Subject: Ball screw positioning tables, 300 a year

Hello,

We run assembly and test stations for gear motors and repair them ourselves. Each year we build or refit 300 axes. We need a compact ball screw positioning table without a motor; we fit our own.

It needs 101.6 mm between hard stops and at least 85 mm between the end-of-travel signals. Lying flat, it must bear 1,406 kg spread over the carriage, mostly at rest. Upright, drive end down, it lifts 302 kg (2,960 N of thrust) at 100 mm/s, moving at most 15% of the time, and must last 50 km that way. Light tools move at 200 mm/s. Positions must be right within 0.1 mm. The stations are indoors and dry, with some dust.

With our motor on, it must fit in 330 x 200 x 75 mm, guards and cable not counted. Without the motor it may weigh 3.5 kg.

These are fixed:
- Bed: two rows of four screws, rows 80.97 mm apart, pitch 63.5 mm. They are M6 from below, or M4 into beds that can only be reached from above.
- Tools: four M4 screws on 80.97 x 63.5 mm, 60.3 mm above the bed. We also stack two tables crosswise.
- Motor: 60 mm square, 130 mm long, 30 mm shaft, 50 mm pilot, four M5 on a 70 mm circle; 1.3 N m continuous, 3.9 N m peak, 3,000 rpm.
- Power-off brake: four M4 on a 54 mm circle; its disc has a 14-tooth, module 1.25 spline.

Our controller is 24 V DC. It wants two end signals and a home signal, and must notice a broken wire. Our fitters must be able to shift a signal point with hand tools, and to change a sensor or the cable without soldering.

We can pay about €1,500 a table. I know that your shop mills and turns, that you can't grind anything long, and that one fitter does the assembly, with no time to align things by dial gauge.

Regards,
Station maintenance

# The design

**What 302 kg asks of a small table**

Upright, the load puts 302 x 9.81 = 2,960 N on the screw. A 5.08 mm lead at 90% efficiency turns that into 2960 x 0.00508 / (2π x 0.9) = 2.7 N m. The motor gives 1.3 N m continuously and 3.9 N m at peak. A 2:1 reduction would relieve it, but 3,000 rpm would then give 127 mm/s, and light tools need 200. So I drive 1:1. With about 0.14 N m of drag, 15% duty comes to √0.15 x 2.8 = 1.1 N m, which the motor can stand if the brake holds the load between moves.

The motor can't sit in line. From the brake end to the screw's drive shoulder is 267 mm; a 19 mm shaft end, the motor's 30 mm shaft and its 130 mm body make that about 446 mm, against 330 allowed. I put it beside the table on a side plate, with its shaft down and a toothed belt back to the screw.

**Rails on both sides of the screw**

Lying flat, 1,406 kg is 13.8 kN. One central rail with two size 12 blocks would put 6.9 kN on each, over their static rating of 5.25 kN. Two rails with four blocks put 3.45 kN on each, a static factor of 1.5. The rails stand 60.3 mm apart, which leaves a trough between them for screw and nut. The height adds up as 35.7 mm of base, 13 mm of guide and 11.6 mm of carriage: the 60.3 mm asked for.

Upright, the load face is 30.12 mm from the screw, so each block also takes 2960 x 30.12 / 53 / 2 = 841 N. Every millimetre that the load's centre stands further out adds 28 N.

The base is 203.2 mm long: a 101.6 mm carriage plus its travel. Rubber buffers would use up travel, so the end plates themselves are the stops. A motor stalled at 3.9 N m pushes with 4.3 kN. Upright, the load adds its 2.96 kN, so the 178 mm² where carriage and housing meet bear 7.3 kN, or 41 MPa.

From solid bar the base would start at 1.8 kg and lose over 1 kg as chips, with undercut slots down both sides. I have the section extruded in 6061 and mill only its mounting face, rail seats, slot mouths and ends. The other plates are milled 6061, which also keeps the mass down.

**Screw and nut**

We can't grind a long screw, so I buy it with finished ends and a preloaded nut. A ground screw would be dearer, and more accurate than the job needs: a rolled one is within 0.05 mm over 300 mm. The 15.875 mm size is rated 4.38 kN for a million inches, so at 2.96 kN it lasts (4.38/2.96)³ x 25.4 = 82 km.

The nut screws into a steel bracket under the carriage. Two M5 screws at 9.5 N m clamp it with about 19 kN. Friction at 0.15 then holds 2.85 kN, just short of the thrust, so a cross key takes the rest. The key runs across the table, which lets the nut find its own centre sideways before the screws are tightened. Should a brake grip a falling load, up to 6.6 kN must pass here, and the key gets 6.6 − 2.85 = 3.75 kN of it. A 10 mm key has 5 mm of straight flank, which bears 1.95 mm deep in the carriage: 3,750 / (5 x 1.95) = 385 MPa, well over the yield of 6061. So the key is 14 mm long, with 9 mm of flank and 214 MPa.

**One end fixed, the other free**

Steel and aluminium grow differently, so only the drive end is held axially. A pair of 12 x 28 x 8 angular contact bearings sits there. An M10 nut wouldn't pass over the 9.525 mm shaft end, hence the 12 mm journal and an M12 x 1 locknut. With the thrust on one bearing, P = 0.76 x 2.96 = 2.25 kN and life is (5.8/2.25)³ = 17 million turns, or 87 km before preload and belt pull are counted. The retainer's four M3 screws at 1.3 N m clamp 8.7 kN, about three times the thrust. A lip seal on an alloy steel sleeve keeps dust out of the pair. At the far end a 10 x 22 x 6 bearing slides in a plain bore.

The pulley is a stock L-pitch one with 14 teeth. The belt's effective pull is 2.7 / 0.0212 = 127 N. With an equal pulley on the motor, a 33-tooth belt sets the shafts 90.5 mm apart; the motor slots run from 81.4 to 91.4 mm. On the brake end, a turned steel hub with milled splines fits the customer's disc. Both hub and pulley are keyed.

**Assembly without a dial gauge**

The rails are pushed against milled ledges. Two pads under the carriage are pushed against the right-hand blocks. Each end plate has one dowel in a round hole and one in a slot. The fitter builds the drive end on the bench with screw, nut and bearings, then bolts it to the base, adds the end plate and far bearing, and lowers the carriage on. He tightens the block screws first and the bracket screws after them. The motor plate, pulley and hub come last.

The base's flanges are tapped M6 for screws from below. An M4 screw with a washer passes through the 5 mm cores from above, which serves the awkward beds and the stacked tables. With the carriage at either end, half the holes are open.

**Switches that a fitter can change**

Three roller switches sit on laminate plates that slide along T-slots in the base. Both limits are on the motor side and the home switch is opposite. Each is wired normally closed, so a broken wire reads as a trip. The leads run in the slot behind rubber strips and end in small plugs. For a new switch, the fitter pulls a strip, unplugs the leads and undoes two M2 screws. The nut behind them stays in the slot, and a limit's plug is 0.2 mm too thick to pass it, so the new leads are threaded through first and then clipped into their plug. The far limit's leads run behind the near switch, which then has to come off first. The motor stands 13 mm in front of the near switch's screws and covers both limits' plugs, so to shift the near limit or change either one, it is taken off, with the load set down.

As set, the far limit trips 1.9 mm and the near one 2.9 mm before its stop. Going down with 302 kg, the motor has 4.34 − 2.96 = 1.38 kN to brake with, or 4.6 m/s². From 100 mm/s that takes 1.1 mm. Doubled for the turning parts, it leaves 0.7 of the 2.9 mm, so the controller must react within 7 ms; for a slower one, the near limit is slid inward.

**Against the brief**

- Travel: met, 101.6 mm between stops and 96.8 mm between signals, where 85 are asked.
- 1,406 kg lying: met at rest, with a factor of 1.5. Its few moves load the blocks to their dynamic rating, which is good for 50 km. There is little left for shocks.
- 2,960 N for 50 km: met by calculation for the screw, 82 km, and the bearings, 87 km. Both still reach 50 km at 3.49 kN, which leaves 0.53 kN for preload and belt pull. For the guides it holds only while the load's centre stays within about 90 mm of the carriage: (3440 − 841) / 28 = 93 mm brings a block to its dynamic rating. A brake that grips a falling load with 6.6 kN brings it to its static one at 5250 x 106 / 6600 − 30 = 54 mm. The buyer must say how far out the centre lies; beyond 54 mm, larger guides are needed.
- Upright with a load: missed for now, since nothing yet stops its fall if the belt breaks.
- Speed: 100 mm/s loaded is within the motor's peak torque and duty. 200 mm/s needs 2,360 rpm, also within reach; stopping from it is to be tested, and the limits can be slid inward.
- 0.1 mm: to be tested. The screw's share is at most 0.05 mm; belt and heat add to it.
- Envelope: met as drawn, 294 x 176 x 67 mm of 330 x 200 x 75, and the motor stays inside that. The end plate's face is at 278 mm, which leaves 330 − 278 = 52 mm for brake and encoder; whether both fit is to be checked.
- Mass: met on an estimate of 3.0 kg, of 3.5 allowed, to be weighed.
- Bed, motor and brake patterns: met. Tool pattern: met for light tools; upright, heavy ones need two dowels besides. Two cable tie mounts have to come off the tool threads first.
- 24 V signals, hand setting and no soldering: met, with spare switches that already have their leads on. A new cable does mean taking off belt, pulley and motor plate.
- €1,500: not costed; bought parts and shop hours have to be added up before release. The extruded base, rolled screw, bought guides and stock pulley serve it.

Weak spots remain. The stops bear a stall, not a crash at speed. Upright, a broken belt would cause one: an encoder on the screw must then make the controller apply the brake, and the fall until it grips has to be tested. The brake takes up the end plate, so the encoder goes behind it, on a longer screw end. How long that end must be, and how the encoder is mounted, follows from the brake's thickness and through bore. The seal's drag holds only an empty carriage, so the brake must hold 2.4 N m, and be rated for twice that, 4.8 N m. The motor plate reaches 1.6 mm below the mounting face and 1.6 mm above the load face: the bed must end before it, and a long tool must clear it. In a crosswise stack the upper table would pass only 0.1 mm above the lower motor, so a 1 mm aluminium sheet, drilled for the four screws, goes between the two. One comes with each table. Four M4 tool screws of class 8.8 don't hold 302 kg by friction; class 12.9 at 5 N m does at rest (4 x 6.25 x 0.15 = 3.75 kN), but not against the 4.34 kN of hard braking, nor against a 4.8 N m brake that grips a falling load: 4.8 x 2π / (0.00508 x 0.9) = 6.6 kN. So a heavy tool carries two 6 mm dowels, pressed in 50 mm apart and standing out 6 mm, which enter a reamed hole and a slot across the middle of the carriage. At 3.3 kN each, the one in the hole presses on it with 3,300 / (6 x 6) = 92 MPa. The one in the slot bears on a line, and beds in until the aluminium holds it at about three times its yield, 825 MPa: 3,300 / (6 x 825) = 0.67 mm wide, which is 0.02 mm deep and little beside the 0.1 mm allowed. Light tools and a stacked table go on without. Under the bracket screws' heads the carriage sees 9,500 / 33 = 288 MPa, about the yield of 6061, so each head needs a hardened 9 mm washer, in a counterbore 0.7 mm deeper, which leaves 0.4 mm above the key's slot: 9,500 / 40 = 238 MPa. I still want to test whether they settle. The screw lies open to dust: the end plates have threads for a cover, but none is fitted. The nut therefore has brush wipers at both ends, the upper one inside its nose so that it takes no travel; they add some drag.

The model that follows has neither the encoder nor the longer screw end nor the sheet for a stack nor the washers yet. Next:

1. Before release: agree how far out the load's centre lies, the brake's rating, its thickness, its through bore and an input for the encoder with the buyer, draw the encoder and the longer screw end, test the broken belt, and add up the cost.
2. Alongside: draw the sheet for a stack and the washers with their counterbores, and measure the drag of the nut with its wipers.

design.py (build123d, millimetres) builds the pieces and their assembly, and ends with product, the parts list, where each made piece names the folder of its shop programs. Its other words: bodies: what moves as one, the first standing still; joins: how the copies of a body hold; joints: a tree, each at 0 in the pose drawn; holds_by: the pair that keeps a setting, or hand, or load; flexible: thin and springy; stops: copies that meet at the end of a range; couples: gears, screws, belts and cables; followers: pushed along until they touch; cables: drawn only; order: each copy with the way it comes from, and how far; show: about six seconds of the product at work; stands: false if it is held, hung or bolted down; mounted: what a wall, door or bench holds; carries: the load of its use; yearly: how many are made in a year; spec: the ratings, loads, sizes and flows of such a product; tools: tool points with their payload. Part 1 of 2:

FILE: design.py
"""Ball screw positioning table with 101.6 mm between its hard stops, side motor plate, brake hub and three switches."""
import math

from build123d import *


# The table is drawn upright on its pulley. Z is the screw's axis, the carriage faces -Y, the motor goes at +X.
FRONT, BACK, LEFT, RIGHT, UP, DOWN = (0, -1, 0), (0, 1, 0), (-1, 0, 0), (1, 0, 0), (0, 0, 1), (0, 0, -1)
SIDES = (1, -1)
EDGE, MOUTH = 0.5, 0.3  # chamfers: on plates and seats, and at the mouths of holes
PITCH = {2: 0.4, 2.5: 0.45, 3: 0.5, 4: 0.7, 5: 0.8, 6: 1.0, 8: 1.25}
DRILL_POINT = 0.5 / math.tan(math.radians(59))  # height of a drill's point, in diameters

# Base
BASE_L, BASE_W, BODY_W, FLANGE_T = 203.2, 88.9, 70.2, 5.5
AXIS_H, TABLE_H, SEAT_H = 30.18, 60.3, 35.7  # screw axis, load face and rail seats above the mounting face
BASE_Z = 62.0
SEAT_Y = AXIS_H - SEAT_H
LEDGE_H = 1.5
TROUGH_W = 40.8
TROUGH_Y, TROUGH_R = 21.5, 6.0  # floor of the trough
MOUNT_SPAN, MOUNT_PITCH, MOUNT_END = 80.97, 63.5, 6.35
MOUNT_RAISED = 11.0  # the M6 screws are parked in the tapped flanges; the base is bolted with them from below, or from above with M4 through the threads' 5 mm cores
SLOT_Y, SLOT_MOUTH = 11.2, 9.2  # wire slot in each side
SLOT_LAND = 0.65  # the mouth is milled with the rail seats, and holds the switches at their height
SLOT_NECK, SLOT_LIP, SLOT_W, SLOT_DEPTH = 6.4, 3.1, 11.0, 8.0
STRIP_W, STRIP_T, STRIP_GAP, DOVETAIL_T = 10.0, 1.5, 0.3, 1.7  # rubber strips are pushed into a dovetail, whose mouth squeezes them

# Size 12 miniature ball guides
RAIL_SPAN, RAIL_W, RAIL_H, RAIL_L, RAIL_PITCH, RAIL_SCREWS = 60.3, 12.0, 7.5, 200.0, 25.0, 8
RACE_H, RACE_R = 5.2, 1.2
GUIDE_H, BLOCK_GAP, BLOCK_W, BLOCK_L, BLOCK_STEEL_L, WIPER_T = 13.0, 3.0, 27.0, 35.0, 22.0, 2.8
BLOCK_SPAN, BLOCK_HOLES = 53.0, (20.0, 15.0)

# Carriage
CARRIAGE_L, CARRIAGE_W = 101.6, 88.9
CARRIAGE_TOP, CARRIAGE_UNDER = AXIS_H - TABLE_H, SEAT_Y - GUIDE_H
CARRIAGE_T = CARRIAGE_UNDER - CARRIAGE_TOP
TRAVEL, POSITION = BASE_L - CARRIAGE_L, 60.0  # position: from the stop at the drive end
CARRIAGE_Z = BASE_Z + POSITION + CARRIAGE_L / 2
INSERT_D, INSERT_L = 8, 8.0
NOTCH_DEPTH, CHANNEL_PLAY, NOTCH_PLAY = 2.0, 0.4, 0.1  # seats of the nut bracket and the cams
CHANNEL_L, CHANNEL_R = 17.0, 4.0
TUBE_GROOVE_L, TUBE_GROOVE_W = 52.0, 16.0  # it clears the nut's tube at any angle
PAD_H, DATUM_X = 3.8, (RAIL_SPAN - BLOCK_W) / 2  # two pads under the carriage bear on the right-hand blocks' reference sides
STOP_PAD = (-16.0, DATUM_X, -CARRIAGE_L / 2, -18.0)  # x and z, from and to; its end is the hard stop on the drive housing, 178 mm2 in all
DATUM_PAD = (13.5, DATUM_X, 18.0, 33.0)
NOTCH_Y = CARRIAGE_UNDER - NOTCH_DEPTH
BLOCK_CBORE, BRACKET_CBORE = (3.4, 6.2, 4.6), (5.5, 9.5, 5.5)  # hole, counterbore, depth
CAM_POCKET_W, CAM_POCKET_DEPTH, CAM_HOLE_D = 5.2, 4.0, 2.9
CAM_RELIEF_W, CAM_RELIEF_DEPTH = 5.5, 0.5  # along the middle of each cam's seat
CORNER_HOLE_D = 5.5
TOOL_DOWEL_D, TOOL_DOWEL_DEPTH, TOOL_DOWEL_SLOT_L, TOOL_DOWEL_SPAN = 6.0, 7.0, 7.0, 50.0  # heavy tools carry two dowels, which take the thrust
TIE_W, TIE_T, TIE_H, TIE_SEAT, TIE_OFFSET = 19.5, 1.0, 3.8, 2.0, 6.5

# Switch cams
CAM_L, CAM_T, CAM_H, CAM_BAR_H, CAM_STEM_W = 50.8, 6.35, 16.4, 3.0, 11.9
CAM_RAMP_L, CAM_RAMP_H = 2.4, 2.0
CAM_X, CAM_SCREW_SPAN, CAM_TAP = 41.1, 6.0, 5.5

# Ball screw 5/8 x 0.200 inch, right hand: rolled, hardened and straightened, and bought as a set with its preloaded nut and finished ends
SCREW_D, SCREW_L, SCREW_Z, LEAD = 15.875, 286.0, 7.7, 5.08
BALL_D, BALL_CIRCLE, TRACK_R = 3.175, 16.0, 1.65
CONTACT_ANGLE, FLANK_ANGLE = 45, 70  # gothic arch: where the balls bear and where each arc ends, from the root
CREST_W, CREST_R, SEAM_W, SEAM_DEPTH = 0.9, 0.8, 0.5, 0.15  # the rolled crest and the seam along it
COLLAR_D, COLLAR_L, COLLAR_PLAY = 14.6, 5.0, 0.3  # the track runs out inside the seal sleeve, which bears on a full ring of the blank
CENTRE_D, CENTRE_ANGLE = 3.0, 60
END_D, DRIVE_END_L = 9.525, 19.05  # 3/8 inch shaft ends
END_FIT, SET_SCREW_MOUTH = 0.015, 0.8  # pulley and hub: their play, and the chamfer at their set screws
KEY_D, KEY_W, KEY_H, KEYSEAT_DEPTH, KEYWAY_W, KEYWAY_TO = 9.525, 2.38, 4.25, 3.05, 2.41, 6.1  # ANSI B17.2 Woodruff key 303
NOSE_D, NOSE_PITCH = 23.81, 25.4 / 16  # 15/16-16 UN
NUT_W, NUT_L, NUT_BORE = 25.4, 30.7, 16.8
NUT_WIPER_D, NUT_WIPER_L, NUT_WIPER_BORE, NUT_WIPER_PRESS = 19.6, 3.0, 16.2, 0.1  # one in each end of the nut
BRACKET_W, BRACKET_T, BRACKET_Y, BRACKET_SCREW_SPAN, BRACKET_TAP = 31.9, 12.7, 18.5, 22.4, 9.0
BRACKET_Z = CARRIAGE_Z + CARRIAGE_L / 2 - BRACKET_T
# Its flat foot backs the carriage under both screw heads; a cross key takes the shear that friction leaves, and lets the nut centre itself sideways.
THRUST_KEY_W, THRUST_KEY_L, THRUST_KEY_PLAY = 5.0, 14.0, 0.02  # DIN 6885 A 5x5x14
THRUST_SLOT_L, THRUST_SLOT_DEPTH = 14.4, 3.0  # in the carriage; it leaves the nut 0.2 a side, as the channel does, and 1.25 of wall to the screw holes

# Drive housing and end plate
PLATE_W, PLATE_TOP, PLATE_UNDER = 72.3, AXIS_H - 58.73, AXIS_H - 0.8
HOUSING_T, END_PLATE_T = 25.4, 12.7
HOUSING_Z, END_PLATE_Z = BASE_Z - HOUSING_T, BASE_Z + BASE_L
RELIEF_Y, RELIEF_DEPTH = -19.4, 3.2
END_SCREWS = [(s * x, y) for x, y in ((25.4, 1.3), (28.7, 24.0)) for s in SIDES]
END_CBORE, END_TAP = (5.5, 9.0, 6.0), 12.0
DOWEL_D, DOWEL_L, DOWEL_DEPTH, DOWEL_PRESS = 3.0, 8.0, 4.5, 0.02
DOWEL_PLAY, DOWEL_SLOT_L = 0.015, 4.0  # each plate is located by one dowel in a reamed hole, and clocked by the other in a slot
END_DOWELS = [(s * 23.8, 9.5) for s in SIDES]
COVER_Y, COVER_SPAN, COVER_TAP = -25.4, 57.0, 5.0  # tapped holes for way covers
BRAKE_CIRCLE, ENCODER_CIRCLE, ENCODER_ANGLE, BRAKE_TAP = 54.0, 46.0, 60, 5.5
WIRE_HOLE_X, WIRE_HOLE_D = 30.0, 6.2
WIRE_HOLES = [(s * WIRE_HOLE_X, SLOT_Y) for s in SIDES]
WIRE_GROOVE_W, WIRE_GROOVE_DEPTH, WIRE_GROOVE_ANGLE = 2.5, 5.5, 20  # two cores wedge in it side by side
WIRE_GROOVE = [WIRE_HOLES[1], (0, SLOT_Y + WIRE_HOLE_X * math.tan(math.radians(WIRE_GROOVE_ANGLE))), WIRE_HOLES[0]]
LABEL_L, LABEL_W, LABEL_T = 51.0, 19.0, 0.1

# Fixed end: a matched pair of 7001 angular contact bearings, back to back
FIXED_BORE, FIXED_D, FIXED_W = 12.0, 28.0, 8.0
FIXED_Z = HOUSING_Z + 2.0
JOURNAL_FIT = 0.005  # k5
SHOULDER_D = 24.0
SEAL_BORE, SEAL_D, SEAL_W, SEAL_DEPTH = 17.0, 28.0, 5.0, 4.4
SEAL_PRESS = 0.1  # ISO 6194, steel case
SLEEVE_Z, SLEEVE_L, SLEEVE_BORE = FIXED_Z + 2 * FIXED_W, 11.4, 12.05
SPACER_D, SPACER_L = 16.0, 4.0
LOCKNUT_D, LOCKNUT_L, LOCKNUT_FLATS, LOCKNUT_PITCH = 20.0, 7.0, 17.0, 1.0  # M12 x 1
LOCKNUT_Z = FIXED_Z - SPACER_L - LOCKNUT_L
UNDERCUT_D, UNDERCUT_Z, UNDERCUT_L = 10.5, 35.2, 2.0
RETAINER_D, RETAINER_T, RETAINER_CIRCLE, RETAINER_TAP = 41.0, 5.0, 35.0, 7.0
RETAINER_GAP = 0.6  # the spigot still clamps a pair that is 0.5 under its width
RETAINER_Z, RETAINER_HOLE_D = HOUSING_Z - RETAINER_GAP - RETAINER_T, 3.4
PILOT_PLAY = 0.06

# Floating end: one 6900 bearing behind a DIN 471 ring
FAR_BORE, FAR_D, FAR_W, FAR_LEAD_IN = 10.0, 22.0, 6.0, 1.0
FAR_Z = END_PLATE_Z + 3.8
NECK_D, NECK_L = 12.4, 3.0
RING_GROOVE_D, RING_GROOVE_W, RING_T = 9.6, 1.1, 1.0

# Motor plate, for a 60 mm servo flange: pilot 50, four M5 on a 70 mm circle
MOTOR_PLATE_L, MOTOR_PLATE_W, MOTOR_PLATE_T = 165.1, 63.5, 9.5
MOTOR_PLATE_Z = HOUSING_Z - MOTOR_PLATE_T
MOTOR_X, MOTOR_ADJUST, MOTOR_OPENING, MOTOR_SQUARE, MOTOR_SLOT_W = 86.4, 10.0, 50.8, 49.5, 5.5
MOTOR_POCKET_L, MOTOR_POCKET_W, MOTOR_POCKET_DEPTH = 24.0, 10.0, 3.2  # they keep the motor's square nuts from turning
MOTOR_SLOTS = [(MOTOR_X + a * MOTOR_SQUARE / 2, b * MOTOR_SQUARE / 2) for a in SIDES for b in SIDES]
GUARD_HOLE_X, GUARD_EDGE_X, GUARD_TAP = 49.7, 46.5, 8.0  # tapped holes for a belt guard
PLATE_SCREWS = [(a * 17.0, b * 23.0) for a in SIDES for b in SIDES]
PLATE_CBORE, PLATE_TAP, PLATE_DOWEL = (5.5, 9.0, 5.5), 9.5, (-29.0, -12.0)
CLOCK_HOLE_D = 3.2  # the plate is located by its pilot; the dowel only clocks it

# Stock pulley 14L075: ISO 5294, pitch L, 14 teeth, for a 19 mm belt
PULLEY_D, PULLEY_TEETH = 41.7, 14
PULLEY_GAP, PULLEY_TIP_R = (2.67, 3.05, 20, 1.19), 1.17  # depth, floor, flank angle, root radius; tip radius
PULLEY_FACE, PULLEY_L, PULLEY_BOSS_D = 20.4, SCREW_Z + DRIVE_END_L, 18.0
RIM_D, RIM_T, RIM_EDGE_T = 48.0, 2.8, 1.2
PULLEY_KEY_Z, PULLEY_ANGLE = 17.0, 93

# Splined hub for a power-off brake
HUB_D, HUB_L, HUB_Z, HUB_TEETH = 18.75, 12.7, 277.5, 14
HUB_MODULE, HUB_PRESSURE_ANGLE, HUB_BACKLASH, HUB_ROOT_R = 1.25, 30, 0.06, 0.8  # ISO 4156 side-fit spline, for the brake's disc
HUB_FLANK_SWEEP = 15  # degrees of a flank's arc outside the pitch circle; it runs on past the tip
HUB_CHAMFER, HUB_GROOVE_D, HUB_GROOVE_W, HUB_SCREW_Z = 1.0, 17.8, 1.5, 9.7
HUB_ANGLE, HUB_SCREW_ANGLES = 55, (0, 3 * 360 / HUB_TEETH)
HUB_KEY_Z = HUB_Z + 7.5

# Subminiature roller-leaf switches on their plates
SWITCH_L, SWITCH_W, SWITCH_TOP, SWITCH_BOTTOM = 19.8, 6.35, 3.0, 11.9
SWITCH_HOLE_Y, SWITCH_HOLE_SPAN, SWITCH_HOLE_D, SWITCH_SEAM_Y = 9.5, 9.5, 2.25, 7.2
LUG_PITCH, LUG_Y, LEAF_T, LEAF_ROOT = 8.0, 13.5, 0.3, (1.5, -9.4)
LEAF_W, LEAF_NECK_W, LEAF_NECK_Z, RIVET_D = 5.2, 2.6, 7.2, 2.8
ROLLER_D, ROLLER_W, ROLLER_AT, PLUNGER_Z = 4.8, 3.4, (-3.6, 10.6), 2.8
SWITCH_PLATE_L, SWITCH_PLATE_W, SWITCH_PLATE_T, SWITCH_PLATE_END = 35.0, 15.8, 4.3, 11.0
# With its screws slack, a switch slides to its setting. Tongue and holes let its roller stray 0.44 at most, of the 0.58 that it is pressed past its trip.
TONGUE_W, SWITCH_PLATE_HOLE_D = SLOT_MOUTH - 0.1, 2.1
LEAD_HOLE_D, LEAD_HOLE_Z = 4.5, 14.2
SLOT_NUT_L, SLOT_NUT_W, SLOT_NUT_T = 16.0, 10.4, 2.5  # it only clamps, and floats in the slot
SWITCH_X = BODY_W / 2 + SWITCH_PLATE_T + SWITCH_W / 2
STATIONS = [(1, 225.8, 1), (1, 102.4, -1), (-1, 107.4, -1)]
CABLE_D, WIRE_D, CABLE_SLEEVE_D, CABLE_BEND, CABLE_HEADING, CABLE_LOW = 5.0, 1.3, 6.5, 15.0, -32, 11.8
CABLE_STOP_D, CABLE_STOP_L, CABLE_CBORE = 8.0, 2.7, (WIRE_HOLE_D, 9.0, 3.0)
CABLE_STOP_Z = HOUSING_Z - CABLE_CBORE[2]

# Each switch's leads end in a plug, which lies in the slot behind a cover strip
PLUG_W, PLUG_T, PLUG_L, PLUG_WALL, PLUG_PITCH, PLUG_MATED = 4.8, 3.6, 8.0, 0.5, 1.5, 4.5
LEAD_RAISED = 1.4  # leads and contacts above the slot's floor
PLUGS = [(2.1, 79.0), (-2.1, 67.0), (0, 67.0)]  # for each station: lane in the slot and height; the limits' plugs can't reach each other's socket

# Hole patterns, each in its piece's coordinates
MOUNT_HOLES = [(s * MOUNT_SPAN / 2, AXIS_H, MOUNT_END + k * MOUNT_PITCH) for s in SIDES for k in range(4)]
RAIL_STEPS = [(k - (RAIL_SCREWS - 1) / 2) * RAIL_PITCH for k in range(RAIL_SCREWS)]
RAIL_HOLES = [(s * RAIL_SPAN / 2, SEAT_Y, BASE_L / 2 + z) for s in SIDES for z in RAIL_STEPS]
RAIL_CBORE, RAIL_TAP = (3.5, 6.0, 3.5), 7.0
BLOCKS = [(s * RAIL_SPAN / 2, e * BLOCK_SPAN / 2) for s in SIDES for e in SIDES]
BLOCK_PATTERN = [(a * BLOCK_HOLES[0] / 2, b * BLOCK_HOLES[1] / 2) for a in SIDES for b in SIDES]
BLOCK_SCREWS = [(x + a, CARRIAGE_TOP, z + b) for x, z in BLOCKS for a, b in BLOCK_PATTERN]
BRACKET_SCREWS = [(s * BRACKET_SCREW_SPAN / 2, CARRIAGE_TOP, (CARRIAGE_L - BRACKET_T) / 2) for s in SIDES]
CAM_SCREWS = [(s * CAM_X, CARRIAGE_TOP + CAM_POCKET_DEPTH, e * CAM_SCREW_SPAN / 2) for s in SIDES for e in SIDES]
INSERTS = [(s * MOUNT_PITCH / 2, CARRIAGE_TOP, e * MOUNT_SPAN / 2) for s in SIDES for e in SIDES]  # they take a second table's base
CORNER_HOLE = (MOUNT_SPAN / 2, CARRIAGE_TOP, -MOUNT_SPAN / 2)
TOOL_DOWELS = [(s * TOOL_DOWEL_SPAN / 2, CARRIAGE_TOP, 0) for s in SIDES]
COVER_HOLES = {3: [(s * COVER_SPAN / 2, COVER_Y) for s in SIDES], 4: [(0, COVER_Y)]}


def polar(r, angle):
    return r * math.cos(math.radians(angle)), r * math.sin(math.radians(angle))


BRAKE_HOLES = [polar(BRAKE_CIRCLE / 2, 45 + 90 * k) for k in range(4)]
ENCODER_HOLES = [polar(ENCODER_CIRCLE / 2, ENCODER_ANGLE + 180 * k) for k in range(2)]
RETAINER_HOLES = [polar(RETAINER_CIRCLE / 2, 45 + 90 * k) for k in range(4)]


def switch_holes(x):
    return [(x, SWITCH_HOLE_Y, e * SWITCH_HOLE_SPAN / 2) for e in SIDES]


def plate_holes(x):
    """Diameter and place of the holes in a switch plate."""
    return [*[(SWITCH_PLATE_HOLE_D, p) for p in switch_holes(x)], (LEAD_HOLE_D, (x, SLOT_Y, LEAD_HOLE_Z))]


def strip_spans(side):
    """Side, start and length of the strips that cover a slot between its switch plates."""
    plates = [z + side * (u - SWITCH_PLATE_END) for s, z, _ in STATIONS if s == side for u in (0, SWITCH_PLATE_L)]
    ends = sorted([BASE_Z, *plates, END_PLATE_Z])
    return [(side, a + STRIP_GAP, b - a - 2 * STRIP_GAP) for a, b in zip(ends[::2], ends[1::2])]


NEAR_STRIP, LIMIT_STRIP, FAR_STRIP = strip_spans(1)
SHORT_STRIP, HOME_STRIP = strip_spans(-1)


# ---------------------------------------------------------------- features
BELOW, ABOVE = (Align.CENTER, Align.CENTER, Align.MAX), (Align.CENTER, Align.CENTER, Align.MIN)


def level(points, z):
    return [(x, y, z) for x, y in points]


def facing(way, point):
    return Plane(point, z_dir=way).location


def on(way, points):
    """Places on a face that looks along way."""
    return Locations(*[facing(way, p) for p in points])


def sunk(d, depth):
    Cylinder(d / 2, depth, align=BELOW, mode=Mode.SUBTRACT)


def lead_in(d, size=EDGE):
    Cone(d / 2, d / 2 + size, size, align=BELOW, mode=Mode.SUBTRACT)


def drilled(d, depth):
    sunk(d, depth)
    with Locations((0, 0, -depth)):
        Cone(0, d / 2, d * DRILL_POINT, align=BELOW, mode=Mode.SUBTRACT)


def tap_drill(d, depth):
    """Diameter and depth of the hole under a blind thread."""
    return round(d - PITCH[d], 2), depth + 2 * PITCH[d]


def tapped(d, depth):
    sunk(d, depth)
    drilled(*tap_drill(d, depth))


def counterbored(size, through):
    hole, head, depth = size
    sunk(hole, through)
    sunk(head, depth)


def ream_drill(d, depth):
    """Diameter and depth of the hole under a blind reamed one."""
    return round(d - 0.2, 1), depth + 0.6


def reamed(d, depth):
    sunk(d, depth)
    drilled(*ream_drill(d, depth))
    lead_in(d, MOUTH)


def pin_hole(d, depth):
    drilled(d, depth)
    lead_in(d, MOUTH)


def slotted(way, centre, along, length, width, depth):
    """A slot with round ends and a lead-in, in a face that looks along way."""
    face = Plane(centre, x_dir=along, z_dir=way)
    with BuildSketch(face) as slot:
        SlotOverall(length, width)
    with BuildSketch(face) as mouth:
        SlotOverall(length + 2 * MOUTH, width + 2 * MOUTH)
    extrude(mouth.sketch, -MOUTH, taper=45, mode=Mode.SUBTRACT)
    extrude(slot.sketch, -depth, mode=Mode.SUBTRACT)


def dowel_seats(way, z):
    hole, slot = level(END_DOWELS, z)
    with on(way, [hole]):
        reamed(DOWEL_D + DOWEL_PLAY, DOWEL_DEPTH)
    slotted(way, slot, RIGHT, DOWEL_SLOT_L, DOWEL_D + DOWEL_PLAY, DOWEL_DEPTH)


def outline(corners, plane=Plane.XY):
    """A sketch from corners (u, v), or (u, v, radius) where they are rounded."""
    area = sum(a[0] * b[1] - a[1] * b[0] for a, b in zip(corners, corners[1:] + corners[:1]))
    with BuildSketch(plane) as sketch:
        Polygon(*[c[:2] for c in corners[::1 if area > 0 else -1]], align=None)
        for u, v, radius in (c for c in corners if len(c) == 3):
            fillet(sketch.vertices().sort_by_distance((u, v, 0))[0], radius)
    return sketch.sketch


def mirrored(half):
    return half + [(-c[0], *c[1:]) for c in reversed(half)]


def rectangle(u0, u1, v0, v1):
    return [(u0, v0), (u1, v0), (u1, v1), (u0, v1)]


def chamfered(u0, u1, v0, v1, c=EDGE):
    return [(u0 + c, v0), (u1 - c, v0), (u1, v0 + c), (u1, v1 - c), (u1 - c, v1), (u0 + c, v1), (u0, v1 - c), (u0, v0 + c)]


def turned(profile, mode=Mode.ADD):
    """Revolves corners (diameter, z) about Z."""
    revolve(outline([(d / 2, *rest) for d, *rest in profile], Plane.XZ), Axis.Z, mode=mode)


# ---------------------------------------------------------------- frame
def base_section(stock=0.0):
    """The extrusion; stock is left on the mounting face, the rail seats and the slots' mouths."""
    side, ledge, flange = BODY_W / 2, (RAIL_SPAN - RAIL_W) / 2 + stock, AXIS_H - FLANGE_T
    mouth = [(0, SLOT_MOUTH - stock)] if stock else [(0, SLOT_MOUTH), (SLOT_LAND, SLOT_MOUTH)]
    steps = [*mouth, (DOVETAIL_T, STRIP_W), (DOVETAIL_T, SLOT_NECK), (SLOT_LIP, SLOT_NECK), (SLOT_LIP, SLOT_W), (SLOT_DEPTH, SLOT_W, 1.0)]
    slot = [(side - u, SLOT_Y + e * w / 2, *r) for e in SIDES for u, w, *r in steps[::e]]
    return mirrored([(BASE_W / 2, AXIS_H + stock), (BASE_W / 2, flange, 0.5), (side, flange, 0.5), *slot, (side, SEAT_Y - stock), (ledge, SEAT_Y - stock),
                     (ledge, SEAT_Y - LEDGE_H), (TROUGH_W / 2, SEAT_Y - LEDGE_H, 0.5), (TROUGH_W / 2, TROUGH_Y, TROUGH_R)])


def make_base():
    with BuildPart() as base:
        extrude(outline(base_section()), BASE_L)
        with on(BACK, MOUNT_HOLES):
            sunk(6, FLANGE_T)  # M6
        with on(FRONT, RAIL_HOLES):
            tapped(3, RAIL_TAP)
        for way, z in ((DOWN, 0), (UP, BASE_L)):
            with on(way, level(END_SCREWS, z)):
                tapped(5, END_TAP)
            with on(way, level(END_DOWELS, z)):
                pin_hole(DOWEL_D - DOWEL_PRESS, DOWEL_DEPTH)
    return base.part


PLATE_OUTLINE = chamfered(-PLATE_W / 2, PLATE_W / 2, PLATE_TOP, PLATE_UNDER)
RELIEF = rectangle(-PLATE_W / 2, PLATE_W / 2, PLATE_TOP, RELIEF_Y)


def make_drive_housing():
    with BuildPart() as housing:
        extrude(outline(PLATE_OUTLINE), HOUSING_T)
        chamfer(housing.edges().group_by(Axis.Z)[0], EDGE)
        extrude(outline(RELIEF, Plane.XY.offset(HOUSING_T)), -RELIEF_DEPTH, mode=Mode.SUBTRACT)
        with on(DOWN, [(0, 0, 0)]):  # bearing seat, H7
            counterbored((SHOULDER_D, FIXED_D, SLEEVE_Z - HOUSING_Z), HOUSING_T)
            lead_in(FIXED_D)
        with on(UP, [(0, 0, HOUSING_T)]):  # seal seat, H8
            sunk(SEAL_D, SEAL_DEPTH)
            lead_in(SEAL_D)
        with on(DOWN, level(END_SCREWS, 0)):
            counterbored(END_CBORE, HOUSING_T)
        with on(DOWN, level(RETAINER_HOLES, 0)):
            tapped(3, RETAINER_TAP)
        with on(DOWN, level(PLATE_SCREWS, 0)):
            tapped(5, PLATE_TAP)
        with on(DOWN, [(*PLATE_DOWEL, 0)]):
            reamed(DOWEL_D - DOWEL_PRESS, DOWEL_DEPTH)
        dowel_seats(UP, HOUSING_T)
        for size, holes in COVER_HOLES.items():
            with on(UP, level(holes, HOUSING_T - RELIEF_DEPTH)):
                tapped(size, COVER_TAP)
        with on(DOWN, level(WIRE_HOLES, 0)):
            sunk(WIRE_HOLE_D, HOUSING_T)
        with on(UP, level(WIRE_HOLES, HOUSING_T)):
            lead_in(WIRE_HOLE_D)
        with BuildSketch():  # the home switch's leads cross under the motor plate
            for a, b in zip(WIRE_GROOVE, WIRE_GROOVE[1:]):
                SlotCenterPoint((Vector(a) + Vector(b)) / 2, b, WIRE_GROOVE_W)
        extrude(amount=WIRE_GROOVE_DEPTH, mode=Mode.SUBTRACT)
    return housing.part


def make_end_plate():
    with BuildPart() as plate:
        extrude(outline(PLATE_OUTLINE), END_PLATE_T)
        chamfer(plate.edges().group_by(Axis.Z)[-1], EDGE)
        extrude(outline(RELIEF), RELIEF_DEPTH, mode=Mode.SUBTRACT)
        with on(UP, [(0, 0, END_PLATE_T)]):  # H7, plain so that the bearing floats
            sunk(FAR_D, END_PLATE_T)
            lead_in(FAR_D, FAR_LEAD_IN)
        with on(UP, level(END_SCREWS, END_PLATE_T)):
            counterbored(END_CBORE, END_PLATE_T)
            lead_in(END_CBORE[1], MOUTH / 2)
        with on(UP, level(BRAKE_HOLES, END_PLATE_T)):
            tapped(4, BRAKE_TAP)
        with on(UP, level(ENCODER_HOLES, END_PLATE_T)):
            tapped(3, BRAKE_TAP)
        dowel_seats(DOWN, 0)
        for size, holes in COVER_HOLES.items():
            with on(DOWN, level(holes, RELIEF_DEPTH)):
                tapped(size, COVER_TAP)
    return plate.part


MOTOR_PLATE_END = MOTOR_PLATE_L - PLATE_W / 2
MOTOR_PLATE_OUTLINE = chamfered(-PLATE_W / 2, MOTOR_PLATE_END, -MOTOR_PLATE_W / 2, MOTOR_PLATE_W / 2, 0.8)
JACK_HOLE, JACK_DEPTH = (MOTOR_PLATE_END, 0, MOTOR_PLATE_T / 2), 14.0
GUARD_EDGE_HOLE = (GUARD_EDGE_X, -MOTOR_PLATE_W / 2, MOTOR_PLATE_T / 2)


def make_motor_plate():
    with BuildPart() as plate:
        extrude(outline(MOTOR_PLATE_OUTLINE), MOTOR_PLATE_T)
        chamfer(plate.edges().filter_by(Plane.XY), EDGE)
        with BuildSketch():
            with Locations((MOTOR_X, 0)):
                SlotCenterToCenter(MOTOR_ADJUST, MOTOR_OPENING)
            with Locations(*MOTOR_SLOTS):
                SlotCenterToCenter(MOTOR_ADJUST, MOTOR_SLOT_W)
        extrude(amount=MOTOR_PLATE_T, mode=Mode.SUBTRACT)
        with BuildSketch():
            with Locations(*MOTOR_SLOTS):
                SlotOverall(MOTOR_POCKET_L, MOTOR_POCKET_W)
        extrude(amount=MOTOR_POCKET_DEPTH, mode=Mode.SUBTRACT)
        with on(UP, [(0, 0, MOTOR_PLATE_T)]):  # pilots on the bearing retainer
            sunk(RETAINER_D, MOTOR_PLATE_T)
            lead_in(RETAINER_D)
        with on(DOWN, level(PLATE_SCREWS, 0)):
            counterbored(PLATE_CBORE, MOTOR_PLATE_T)
        with on(UP, [(*PLATE_DOWEL, MOTOR_PLATE_T)]):
            pin_hole(CLOCK_HOLE_D, DOWEL_DEPTH)
        with on(UP, [(*WIRE_HOLES[0], MOTOR_PLATE_T)]):
            counterbored(CABLE_CBORE, MOTOR_PLATE_T)
        with on(UP, [(GUARD_HOLE_X, 0, MOTOR_PLATE_T)]):
            sunk(6, MOTOR_PLATE_T)  # M6
            lead_in(6, MOUTH)
        with on(FRONT, [GUARD_EDGE_HOLE]):
            tapped(4, GUARD_TAP)
            lead_in(4, MOUTH)
        with on(RIGHT, [JACK_HOLE]):
            sunk(5, JACK_DEPTH)  # M5, into the opening
            lead_in(5, MOUTH)
    return plate.part


def make_bearing_retainer():
    spigot, rim, top = FIXED_D - PILOT_PLAY, RETAINER_D - PILOT_PLAY, FIXED_Z - RETAINER_Z
    with BuildPart() as retainer:
        turned([(SHOULDER_D, 0), (rim - 2 * EDGE, 0), (rim, EDGE), (rim, RETAINER_T), (spigot, RETAINER_T),
                (spigot, top - EDGE), (spigot - 2 * EDGE, top), (SHOULDER_D, top)])
        with on(DOWN, level(RETAINER_HOLES, 0)):
            sunk(RETAINER_HOLE_D, RETAINER_T)
    return retainer.part


TONGUE_FROM, TONGUE_TO = SLOT_Y - TONGUE_W / 2, SLOT_Y + TONGUE_W / 2
SWITCH_PLATE_OUTLINE = [(*c, 0.5) for c in rectangle(TONGUE_TO - SWITCH_PLATE_W, TONGUE_TO, -SWITCH_PLATE_END, SWITCH_PLATE_L - SWITCH_PLATE_END)]


def make_switch_plate():
    """X runs outward from the base's side; the switch's middle is at z = 0. It insulates the lugs and the leads."""
    with BuildPart() as plate:
        extrude(outline(SWITCH_PLATE_OUTLINE, Plane.YZ.offset(-DOVETAIL_T)), DOVETAIL_T + SWITCH_PLATE_T)
        extrude(outline(rectangle(-DOVETAIL_T, 0, TONGUE_TO - SWITCH_PLATE_W, TONGUE_FROM)), SWITCH_PLATE_L, both=True, mode=Mode.SUBTRACT)
        for d, place in plate_holes(SWITCH_PLATE_T):
            with on(RIGHT, [place]):
                sunk(d, DOVETAIL_T + SWITCH_PLATE_T)
                lead_in(d, MOUTH / 2)
    return plate.part


SLOT_NUT_OUTLINE = [(*c, 1.0) for c in rectangle(SLOT_Y - SLOT_NUT_W / 2, SLOT_Y + SLOT_NUT_W / 2, -SLOT_NUT_L / 2, SLOT_NUT_L / 2)]


def make_slot_nut():
    with BuildPart() as nut:
        extrude(outline(SLOT_NUT_OUTLINE, Plane.YZ), SLOT_NUT_T)
        with on(RIGHT, switch_holes(SLOT_NUT_T)):
            sunk(2, SLOT_NUT_T)  # M2
    return nut.part


def cover_strip(span):
    """X runs outward from the base's side."""
    with BuildPart() as strip:
        extrude(outline(rectangle(-DOVETAIL_T, STRIP_T - DOVETAIL_T, SLOT_Y - STRIP_W / 2, SLOT_Y + STRIP_W / 2)), span[2] / 2, both=True)
    return strip.part


def make_near_strip():
    return cover_strip(NEAR_STRIP)


def make_limit_strip():
    return cover_strip(LIMIT_STRIP)


def make_far_strip():
    return cover_strip(FAR_STRIP)


def make_short_strip():
    return cover_strip(SHORT_STRIP)


def make_home_strip():
    return cover_strip(HOME_STRIP)


# ---------------------------------------------------------------- carriage
CHANNEL_W, CAM_NOTCH_W = BRACKET_W + CHANNEL_PLAY, CAM_STEM_W + NOTCH_PLAY
CAM_NOTCH_X = CAM_X - CAM_T / 2
THRUST_SLOT = (0, NOTCH_Y, (CARRIAGE_L - BRACKET_T) / 2)
CAM_POCKETS = [(s * CAM_X, CARRIAGE_TOP, 0) for s in SIDES]


def make_carriage():
    with BuildPart() as carriage:
        extrude(outline(rectangle(-CARRIAGE_W / 2, CARRIAGE_W / 2, CARRIAGE_TOP, CARRIAGE_UNDER)), CARRIAGE_L / 2, both=True)
        underside = Plane.XZ.offset(-CARRIAGE_UNDER)
        for pad in (STOP_PAD, DATUM_PAD):
            extrude(outline(rectangle(*pad), underside), -PAD_H)
        chamfer(carriage.edges().group_by(Axis.Y)[-1], MOUTH)
        with BuildSketch(underside):
            with Locations((0, CARRIAGE_L / 2)):
                RectangleRounded(CHANNEL_W, 2 * CHANNEL_L, CHANNEL_R)
                SlotOverall(2 * TUBE_GROOVE_L, TUBE_GROOVE_W, rotation=90)
            for s in SIDES:
                SlotCenterPoint((s * CARRIAGE_W / 2, 0), (s * CAM_NOTCH_X, 0), CAM_NOTCH_W)
        extrude(amount=NOTCH_DEPTH, mode=Mode.SUBTRACT)
        with BuildSketch(underside):
            for s in SIDES:
                SlotCenterPoint((s * CARRIAGE_W / 2, 0), (s * CAM_NOTCH_X, 0), CAM_RELIEF_W)
        extrude(amount=NOTCH_DEPTH + CAM_RELIEF_DEPTH, mode=Mode.SUBTRACT)
        slotted(BACK, THRUST_SLOT, RIGHT, THRUST_SLOT_L, THRUST_KEY_W + THRUST_KEY_PLAY, THRUST_SLOT_DEPTH)
        for pocket in CAM_POCKETS:
            slotted(FRONT, pocket, UP, CAM_SCREW_SPAN + CAM_POCKET_W, CAM_POCKET_W, CAM_POCKET_DEPTH)
        with on(FRONT, CAM_SCREWS):
            sunk(CAM_HOLE_D, CARRIAGE_T)
        with on(FRONT, BLOCK_SCREWS):
            counterbored(BLOCK_CBORE, CARRIAGE_T)
            lead_in(BLOCK_CBORE[1], MOUTH)
        with on(FRONT, BRACKET_SCREWS):
            counterbored(BRACKET_CBORE, CARRIAGE_T)
            lead_in(BRACKET_CBORE[1], MOUTH)
        with on(FRONT, INSERTS):
            sunk(INSERT_D, CARRIAGE_T)  # M8
            lead_in(INSERT_D, MOUTH)
        with on(FRONT, [CORNER_HOLE]):
            sunk(CORNER_HOLE_D, CARRIAGE_T)
            lead_in(CORNER_HOLE_D, MOUTH)
        with on(FRONT, TOOL_DOWELS[:1]):
            reamed(TOOL_DOWEL_D + DOWEL_PLAY, TOOL_DOWEL_DEPTH)
        slotted(FRONT, TOOL_DOWELS[1], RIGHT, TOOL_DOWEL_SLOT_L, TOOL_DOWEL_D + DOWEL_PLAY, TOOL_DOWEL_DEPTH)
    return carriage.part


BRACKET_OUTLINE = chamfered(-BRACKET_W / 2, BRACKET_W / 2, NOTCH_Y, BRACKET_Y)
BRACKET_HOLES = [(s * BRACKET_SCREW_SPAN / 2, NOTCH_Y, BRACKET_T / 2) for s in SIDES]
BRACKET_KEYSEAT, BRACKET_LOCK = (0, NOTCH_Y, BRACKET_T / 2), (0, BRACKET_Y, BRACKET_T / 2)
BRACKET_KEYSEAT_DEPTH = THRUST_KEY_W / 2


def make_nut_bracket():
    with BuildPart() as bracket:
        extrude(outline(BRACKET_OUTLINE), BRACKET_T)
        with on(DOWN, [(0, 0, 0)]):
            sunk(NOSE_D, BRACKET_T)
            lead_in(NOSE_D, MOUTH)
        with on(FRONT, BRACKET_HOLES):
            tapped(5, BRACKET_TAP)
        slotted(FRONT, BRACKET_KEYSEAT, RIGHT, THRUST_KEY_L, THRUST_KEY_W, BRACKET_KEYSEAT_DEPTH)
        with on(BACK, [BRACKET_LOCK]):  # M4 set screw that locks the nut
            sunk(4, BRACKET_Y)
    return bracket.part


CAM_OUTLINE = mirrored([(CAM_STEM_W / 2, 0), (CAM_STEM_W / 2, CAM_H - CAM_BAR_H, 1.6),  # round inside corners
                        (CAM_L / 2, CAM_H - CAM_BAR_H), (CAM_L / 2, CAM_H - CAM_RAMP_H), (CAM_L / 2 - CAM_RAMP_L, CAM_H, 4.0)])
CAM_HOLES = [(e * CAM_SCREW_SPAN / 2, 0, 0) for e in SIDES]


def make_switch_cam():
    with BuildPart() as cam:
        extrude(outline(CAM_OUTLINE), CAM_T / 2, both=True)
        with on(FRONT, CAM_HOLES):
            tapped(2.5, CAM_TAP)
    return cam.part


# ---------------------------------------------------------------- screw
COLLAR_Z, TRACK_FROM, TRACK_TO = SLEEVE_Z + SLEEVE_L - COLLAR_L, SLEEVE_Z + SLEEVE_L + COLLAR_PLAY, FAR_Z - NECK_L
SCREW_TOP, THREAD_Z, RING_Z = SCREW_Z + SCREW_L, SCREW_Z + DRIVE_END_L, FAR_Z + FAR_W
KEY_CENTRE, KEY_TOP = END_D / 2 - KEYSEAT_DEPTH + KEY_D / 2, END_D / 2 - KEYSEAT_DEPTH + KEY_H
KEYSEATS = [(PULLEY_ANGLE, PULLEY_KEY_Z), (HUB_ANGLE, HUB_KEY_Z)]


def track_turn():
    """One turn of the ball track: two arcs whose centres cross over, so that a ball on the ball circle touches both; and the seam in the crest above."""
    beyond, across = polar(TRACK_R - BALL_D / 2, CONTACT_ANGLE)
    inward, along = polar(TRACK_R, FLANK_ANGLE)
    centre, crest = BALL_CIRCLE / 2 + beyond, SCREW_D / 2 + 0.05
    root, flank, land = (centre - math.sqrt(TRACK_R**2 - across**2), 0), (centre - inward, along - across), (crest, (LEAD - CREST_W) / 2)
    with BuildPart() as turn:
        with BuildLine() as path:
            Helix(LEAD, LEAD, BALL_CIRCLE / 2)
        with BuildSketch(Plane.XZ):
            with BuildLine():
                RadiusArc(root, flank, TRACK_R)
                RadiusArc(flank, land, -CREST_R)
                Polyline(land, (crest + 0.3, land[1]), (crest + 0.3, 0))
                mirror(about=Plane.XZ)
            make_face()
            Polygon((SCREW_D / 2 - SEAM_DEPTH, LEAD / 2), *[(crest, (LEAD - s * SEAM_W) / 2) for s in SIDES], align=None)
        sweep(path=path.line, is_frenet=True)
    return turn.part


def make_ball_screw():
    """Heights are those in the table."""
    end, fixed, far = END_D - END_FIT, FIXED_BORE + JOURNAL_FIT, FAR_BORE + JOURNAL_FIT
    centre = CENTRE_D / 2 / math.tan(math.radians(CENTRE_ANGLE / 2))
    with BuildPart() as screw:
        turned([(0, SCREW_Z + centre), (CENTRE_D, SCREW_Z), (end - 2 * EDGE, SCREW_Z), (end, SCREW_Z + EDGE), (end, THREAD_Z),
                (FIXED_BORE - 1.2, THREAD_Z), (FIXED_BORE, THREAD_Z + 0.6), (FIXED_BORE, UNDERCUT_Z), (UNDERCUT_D, UNDERCUT_Z),
                (UNDERCUT_D, UNDERCUT_Z + UNDERCUT_L), (fixed, UNDERCUT_Z + UNDERCUT_L), (fixed, COLLAR_Z),
                (COLLAR_D, COLLAR_Z), (COLLAR_D, TRACK_FROM), (SCREW_D, TRACK_FROM), (SCREW_D, TRACK_TO), (NECK_D, TRACK_TO), (NECK_D, FAR_Z), (far, FAR_Z),
                (far, RING_Z), (RING_GROOVE_D, RING_Z), (RING_GROOVE_D, RING_Z + RING_GROOVE_W), (far, RING_Z + RING_GROOVE_W),
                (far, HUB_Z), (end, HUB_Z), (end, SCREW_TOP - EDGE), (end - 2 * EDGE, SCREW_TOP), (CENTRE_D, SCREW_TOP), (0, SCREW_TOP - centre)])
        for angle, z in KEYSEATS:
            with Locations(key_place(angle, z)):
                Cylinder(KEY_D / 2, KEY_W, mode=Mode.SUBTRACT)
        turn, first, turns = track_turn(), COLLAR_Z + LEAD / 2, math.ceil((TRACK_TO - COLLAR_Z) / LEAD)
        for odd in (0, 1):
            with Locations(*[Pos(0, 0, first + k * LEAD) * Rot(0, 0, 360 * first / LEAD) for k in range(odd, turns, 2)]):
                add(turn, mode=Mode.SUBTRACT, clean=False)
    return screw.part


def key_place(angle, z):
    return Rot(0, 0, angle) * Pos(KEY_CENTRE, 0, z) * Rot(90, 0, 0)


def make_seal_sleeve():
    with BuildPart() as sleeve:
        turned([(SLEEVE_BORE, 0), (SEAL_BORE - 1, 0), (SEAL_BORE, 1.2), (SEAL_BORE, SLEEVE_L - 0.3), (SEAL_BORE - 0.6, SLEEVE_L), (SLEEVE_BORE, SLEEVE_L)])
        with on(UP, [(0, 0, SLEEVE_L)]):
            sunk(COLLAR_D + COLLAR_PLAY, COLLAR_L)
        with on(UP, [(0, 0, SLEEVE_L - COLLAR_L)]):
            lead_in(SLEEVE_BORE, MOUTH)
    return sleeve.part


def make_bearing_spacer():
    with BuildPart() as spacer:
        turned(rectangle(SLEEVE_BORE, SPACER_D, 0, SPACER_L))
        chamfer(spacer.edges().group_by(Axis.Z)[-1], 0.3)
    return spacer.part


def make_locknut():
    with BuildPart() as nut:
        turned(rectangle(FIXED_BORE, LOCKNUT_D, 0, LOCKNUT_L))
        chamfer(nut.edges().filter_by(GeomType.CIRCLE).group_by(SortBy.RADIUS)[-1], EDGE)
        Box(2 * LOCKNUT_D, LOCKNUT_FLATS, LOCKNUT_L, align=ABOVE, mode=Mode.INTERSECT)
        with on(RIGHT, [(LOCKNUT_D, 0, LOCKNUT_L / 2)]):
            sunk(3, 2 * LOCKNUT_D)  # two M3
    return nut.part


def keyed_bore(length):
    with on(UP, [(0, 0, length)]):
        sunk(END_D, length)
    for way, z in ((UP, length), (DOWN, 0)):
        with on(way, [(0, 0, z)]):
            lead_in(END_D, MOUTH)
    extrude(outline(rectangle(0, KEYWAY_TO, -KEYWAY_W / 2, KEYWAY_W / 2)), length, mode=Mode.SUBTRACT)


def make_pulley():
    """With both its flanges."""
    depth, floor, flank, radius = PULLEY_GAP
    root, top = PULLEY_D / 2 - depth, 2 * RIM_T + PULLEY_FACE
    flare = floor / 2 + (depth + 1) * math.tan(math.radians(flank))
    gap = outline([(root + depth + 1, flare), (root, floor / 2, radius), (root, -floor / 2, radius), (root + depth + 1, -flare)])
    rim = [(0, 0), (RIM_D, 0), (RIM_D, RIM_EDGE_T), (PULLEY_D - 1, RIM_T), (0, RIM_T)]
    with BuildPart() as pulley:
        with BuildSketch(Plane.XY.offset(RIM_T)) as teeth:
            Circle(PULLEY_D / 2)
            with PolarLocations(0, PULLEY_TEETH):
                add(gap, mode=Mode.SUBTRACT)
            fillet(teeth.vertices().sort_by_distance((0, 0, 0))[-2 * PULLEY_TEETH:], PULLEY_TIP_R)
        extrude(amount=PULLEY_FACE)
        turned(rim)
        turned([(d, top - z) for d, z in rim])
        Cylinder(PULLEY_BOSS_D / 2, PULLEY_L, align=ABOVE)
        keyed_bore(PULLEY_L)
        with on(RIGHT, [(PULLEY_D / 2, 0, PULLEY_KEY_Z)]):
            sunk(5, PULLEY_D / 2)  # M5, onto the key
            lead_in(5, SET_SCREW_MOUTH)
    return pulley.part


def spline_gap(offset=0.0):
    """Half of the hub's tooth gap on +X, or of a path that is offset into it: the flank's outer end, its foot, and its radius.
    The flank is the involute's arc of curvature at the pitch circle."""
    pitch_r = HUB_MODULE * HUB_TEETH / 2
    base_r, flank_r = polar(pitch_r, HUB_PRESSURE_ANGLE)
    angle = 90 / HUB_TEETH + math.degrees(HUB_BACKLASH / 2 / pitch_r) + HUB_PRESSURE_ANGLE
    centre, radius = Vector(polar(base_r, angle)), flank_r + offset
    foot = -math.degrees(math.asin(centre.Y / max(flank_r + HUB_ROOT_R, radius)))
    return *[tuple(centre + Vector(polar(radius, a)))[:2] for a in (angle - 90 + HUB_FLANK_SWEEP, foot)], radius

def make_brake_hub():
    end, foot, radius = spline_gap()
    with BuildSketch() as gap:
        with BuildLine():
            RadiusArc(end, foot, radius)
            mirror(about=Plane.XZ)
            RadiusArc(foot, (foot[0], -foot[1]), -HUB_ROOT_R)
            Line(end, (end[0], -end[1]))
        make_face()
    with BuildPart() as hub:
        Cylinder(HUB_D / 2, HUB_L, align=ABOVE)
        chamfer(hub.edges().group_by(Axis.Z)[-1], HUB_CHAMFER)
        turned(rectangle(HUB_GROOVE_D, HUB_D + 1, (HUB_L - HUB_GROOVE_W) / 2, (HUB_L + HUB_GROOVE_W) / 2), Mode.SUBTRACT)
        with BuildSketch():
            with PolarLocations(0, HUB_TEETH):
                add(gap.sketch)
        extrude(amount=HUB_L, mode=Mode.SUBTRACT)
        keyed_bore(HUB_L)
        for angle in HUB_SCREW_ANGLES:
            with Locations(radial(angle, HUB_D / 2, HUB_SCREW_Z)):
                sunk(3, HUB_D / 2)  # M3
                lead_in(3, SET_SCREW_MOUTH)
    return hub.part


def radial(angle, r, z):
    return facing((*polar(1, angle), 0), (*polar(r, angle), z))


# ---------------------------------------------------------------- bought parts
def make_rail():
    """The rail lies on y = 0 and rises toward -Y."""
    with BuildPart() as rail:
        extrude(outline(chamfered(-RAIL_W / 2, RAIL_W / 2, -RAIL_H, 0, 0.4)), RAIL_L / 2, both=True)
        with Locations(*[(s * (RAIL_W / 2 + 0.2), -RACE_H, 0) for s in SIDES]):
            Cylinder(RACE_R, RAIL_L, mode=Mode.SUBTRACT)
        with on(FRONT, [(0, -RAIL_H, z) for z in RAIL_STEPS]):
            counterbored(RAIL_CBORE, RAIL_H)
            lead_in(RAIL_CBORE[1], MOUTH)
    return rail.part


def saddle(width, top, gap, z=0.0):
    """A section that straddles the rail."""
    return outline(mirrored([(width / 2, -top), (width / 2, -BLOCK_GAP), (RAIL_W / 2 + gap, -BLOCK_GAP), (RAIL_W / 2 + gap, -RAIL_H - gap)]), Plane.XY.offset(z))


def make_guide_block():
    """The steel body with its two loaded rows of balls."""
    half, side_h = BLOCK_STEEL_L / 2, 4.8
    with BuildPart() as block:
        extrude(outline([(-GUIDE_H, -half), (side_h - 1.5 - GUIDE_H, -half), (side_h - GUIDE_H, 1.5 - half), (side_h - GUIDE_H, half - 1.5),
                         (side_h - 1.5 - GUIDE_H, half), (-GUIDE_H, half)], Plane.YZ), BLOCK_W / 2, both=True)
        extrude(saddle(RAIL_W + 6, GUIDE_H, 0.4), half, both=True)
        with Locations(*[(s * (RAIL_W / 2 + 0.2), -RACE_H, 0) for s in SIDES]):
            Cylinder(RACE_R - 0.02, BLOCK_STEEL_L)
        with on(FRONT, [(x, -GUIDE_H, z) for x, z in BLOCK_PATTERN]):
            sunk(3, 4)
    return block.part


def make_block_jacket():
    """The resin moulding with the balls' return passages, the turning caps and both end wipers."""
    with BuildPart() as jacket:
        extrude(saddle(BLOCK_W - 0.4, GUIDE_H - 0.8, 0.4), BLOCK_L / 2 - WIPER_T, both=True)
        add(make_guide_block(), mode=Mode.SUBTRACT)
        with Locations((0, 2 - GUIDE_H, 0)):
            Box(BLOCK_W, 5, BLOCK_STEEL_L - 3, mode=Mode.SUBTRACT)
        with Locations(*[(s * (RAIL_W / 2 + 5), -RACE_H, 0) for s in SIDES]):
            Cylinder(RACE_R, BLOCK_STEEL_L, mode=Mode.SUBTRACT)
        for z in (-BLOCK_L / 2, BLOCK_L / 2 - WIPER_T):
            extrude(saddle(BLOCK_W - 1, GUIDE_H - 1.2, 0.15, z), WIPER_T)
    return jacket.part


def make_ball_nut():
    """Its shoulder is at z = 0, with the threaded nose above and the return tube toward the trough."""
    first = LEAD * math.ceil((BRACKET_Z - NUT_L + 6) / LEAD) - BRACKET_Z
    with BuildPart() as nut:
        extrude(outline(chamfered(-NUT_W / 2, NUT_W / 2, -NUT_W / 2, NUT_W / 2, 1.5)), -NUT_L)
        turned([(0, 0), (NOSE_D, 0), (NOSE_D, BRACKET_T - 1), (NOSE_D - 1.6, BRACKET_T - 0.2), (0, BRACKET_T - 0.2)])
        with BuildLine() as tube:
            FilletPolyline((7.5, 10, -8), (7.5, 15.8, -8), (-7.5, 15.8, -22), (-7.5, 10, -22), radius=3)
        with BuildSketch(Plane(tube.wires()[0] @ 0, z_dir=BACK)):
            Circle(2.2)
        sweep(path=tube.wires()[0])
        with on(UP, [(0, 0, BRACKET_T - 0.2)]):
            sunk(NUT_BORE, NUT_L + BRACKET_T)
            sunk(NUT_WIPER_D, NUT_WIPER_L)
        with on(DOWN, [(0, 0, -NUT_L)]):
            sunk(NUT_WIPER_D, NUT_WIPER_L)
        with Locations(*[Rot(0, 0, 24 * k) * Pos(BALL_CIRCLE / 2, 0, first + LEAD * k / 15) * Rot(0, 90, 0) for k in range(38)]):
            Sphere(BALL_D / 2)  # two and a half loaded turns
    return nut.part


def make_nut_wiper():
    """Its bristles, which fill the ball track, aren't drawn."""
    with BuildPart() as wiper:
        turned(rectangle(NUT_WIPER_BORE, NUT_WIPER_D + NUT_WIPER_PRESS, 0, NUT_WIPER_L))
    return wiper.part


def make_inner_ring(bore, outside, width, balls):
    """A bearing's inner ring with its row of balls."""
    step, middle = (outside - bore) / 2, (outside + bore) / 4
    with BuildPart() as ring:
        turned(rectangle(bore, bore + 0.65 * step, 0, width))
        chamfer(ring.edges().filter_by(GeomType.CIRCLE).group_by(SortBy.RADIUS)[0], 0.3)
        with Locations(*[radial(360 * (k + 0.5) / balls, middle, width / 2) for k in range(balls)]):
            Sphere(0.25 * step)
    return ring.part


def make_outer_ring(bore, outside, width):
    """A bearing's outer ring with its raceway and both seals."""
    step, middle = (outside - bore) / 2, (outside + bore) / 4
    land, lip = outside - 0.65 * step, bore + 0.65 * step + 0.08
    with BuildPart() as ring:
        turned(rectangle(land, outside, 0, width))
        chamfer(ring.edges().filter_by(GeomType.CIRCLE).group_by(SortBy.RADIUS)[-1], 0.3)
        with Locations((0, 0, width / 2)):
            Torus(middle, 0.25 * step + 0.02, mode=Mode.SUBTRACT)
        for z in (0.3, width - 1.1):
            turned(rectangle(lip, land, z, z + 0.8))
    return ring.part


def make_seal_case():
    with BuildPart() as case:
        turned([(SEAL_D - 1.2, 0), (SEAL_D - 0.4, 0), (SEAL_D + SEAL_PRESS, 0.6), (SEAL_D + SEAL_PRESS, SEAL_W, 0.6), (SEAL_D - 4, SEAL_W), (SEAL_D - 4, SEAL_W - 0.6), (SEAL_D - 1.2, SEAL_W - 0.6)])
    return case.part


def make_seal_lip():
    """The lip is drawn 0.1 a side into the sleeve that it presses on."""
    with BuildPart() as lip:
        turned([(SEAL_D - 1.2, SEAL_W - 1.6), (SEAL_D - 1.2, SEAL_W - 0.6), (SEAL_D - 4, SEAL_W - 0.6), (SEAL_D - 4, SEAL_W - 0.1), (SEAL_BORE + 0.6, SEAL_W - 0.1),
                (SEAL_BORE + 0.6, 3), (SEAL_BORE - 0.2, 1.8), (SEAL_BORE - 0.2, 1.3), (SEAL_BORE + 1, 0.6), (SEAL_BORE + 3, 0.6), (SEAL_BORE + 3, SEAL_W - 1.6)])
    return lip.part


def make_snap_ring():
    with BuildPart() as ring:
        with BuildSketch():
            with Locations((-0.3, 0)):
                Circle(6.3)
            with Locations((6.2, 1.9), (6.2, -1.9)):
                Circle(1.5)
                Circle(0.6, mode=Mode.SUBTRACT)
            Circle(RING_GROOVE_D / 2, mode=Mode.SUBTRACT)
            with Locations((6, 0)):
                Rectangle(6, 1, mode=Mode.SUBTRACT)
        extrude(amount=RING_T)
    return ring.part


def make_woodruff_key():
    with BuildPart() as key:
        Cylinder(KEY_D / 2, KEY_W)
        split(bisect_by=Plane.YZ.offset(KEY_H - KEY_D / 2), keep=Keep.BOTTOM)
    return key.part


def make_thrust_key():
    with BuildPart() as key:
        with BuildSketch(Plane.XZ):
            SlotOverall(THRUST_KEY_L, THRUST_KEY_W)
        extrude(amount=THRUST_KEY_W / 2, both=True)
        chamfer(key.edges().filter_by(Plane.XZ), 0.25)
    return key.part


def shank(d, length):
    turned([(0, 0), (d, 0), (d, 0.12 * d - length), (0.76 * d, -length), (0, -length)])


def socket(flats, top, depth):
    extrude(outline([polar(flats / math.sqrt(3), 60 * k) for k in range(6)], Plane.XY.offset(top)), -depth, mode=Mode.SUBTRACT)


def make_cap_screw(d, length):
    head, key = {2.5: (4.5, 2), 3: (5.5, 2.5), 5: (8.5, 4), 6: (10, 5)}[d]
    with BuildPart() as screw:
        shank(d, length)
        turned([(0, 0), (head, 0), (head, 0.9 * d), (0.9 * head, d), (0, d)])
        socket(key, d, 0.55 * d)
    return screw.part


def make_set_screw(d, length):
    with BuildPart() as screw:
        shank(d, length)
        socket(d / 2, 0, 0.4 * length)
    return screw.part


def make_pan_screw(d, length, height, cross):
    with BuildPart() as screw:
        shank(d, length)
        turned([(0, 0), (2 * d, 0), (2 * d, height, 0.7 * height), (0, height)])
        with Locations((0, 0, height)):
            Box(3 * d, 0.25 * d, height, rotation=(0, 0, 45), mode=Mode.SUBTRACT)
            if cross:
                Box(1.1 * d, 0.25 * d, height, rotation=(0, 0, 135), mode=Mode.SUBTRACT)
    return screw.part


def make_dowel(d, length):
    with BuildPart() as dowel:
        Cylinder(d / 2, length, align=ABOVE)
        chamfer(dowel.edges().filter_by(GeomType.CIRCLE), 0.1 * d)
    return dowel.part


def make_insert():
    with BuildPart() as insert:
        turned(rectangle(4, INSERT_D, -INSERT_L, 0))
        chamfer(insert.edges().filter_by(GeomType.CIRCLE), 0.4)
    return insert.part


def make_tie_mount():
    """The screw goes through at the origin; the saddle lies toward +X."""
    boss, reach = 7.4, TIE_W * 0.62
    with BuildPart() as mount:
        with BuildSketch():
            with Locations((TIE_OFFSET, 0)):
                RectangleRounded(TIE_W, TIE_W, 1.5)
        extrude(amount=TIE_T)
        with Locations((TIE_OFFSET, 0, 0)):
            Box(boss, boss, TIE_H, align=ABOVE)
        for s in SIDES:
            rib = Plane((TIE_OFFSET, 0, 0), x_dir=(1, s, 0), z_dir=(s, -1, 0))
            extrude(outline(mirrored([(reach, TIE_T), (boss * 0.6, TIE_H)]), rib), 0.7, both=True)
        with Locations((TIE_OFFSET, 0, TIE_T)):
            for angle in (0, 90):
                Box(boss + 0.2, 4.2, 1.8, rotation=(0, 0, angle), align=ABOVE, mode=Mode.SUBTRACT)
        Cylinder(3.2, TIE_SEAT, align=ABOVE)
        with on(UP, [(0, 0, TIE_H)]):
            counterbored((4.3, 8.2, TIE_H - TIE_SEAT), TIE_H)
        with on(UP, [(TIE_OFFSET, 0, TIE_H), (2 * TIE_OFFSET, 0, TIE_H)]):
            sunk(3.6, TIE_H)
    return mount.part


def make_label():
    with BuildPart() as label:
        with BuildSketch():
            RectangleRounded(LABEL_L, LABEL_W, 2)
        extrude(amount=LABEL_T)
    return label.part


def leaf_y(z):
    """The underside of a switch's leaf."""
    return LEAF_ROOT[0] - (z - LEAF_ROOT[1]) * math.tan(math.radians(3.5))
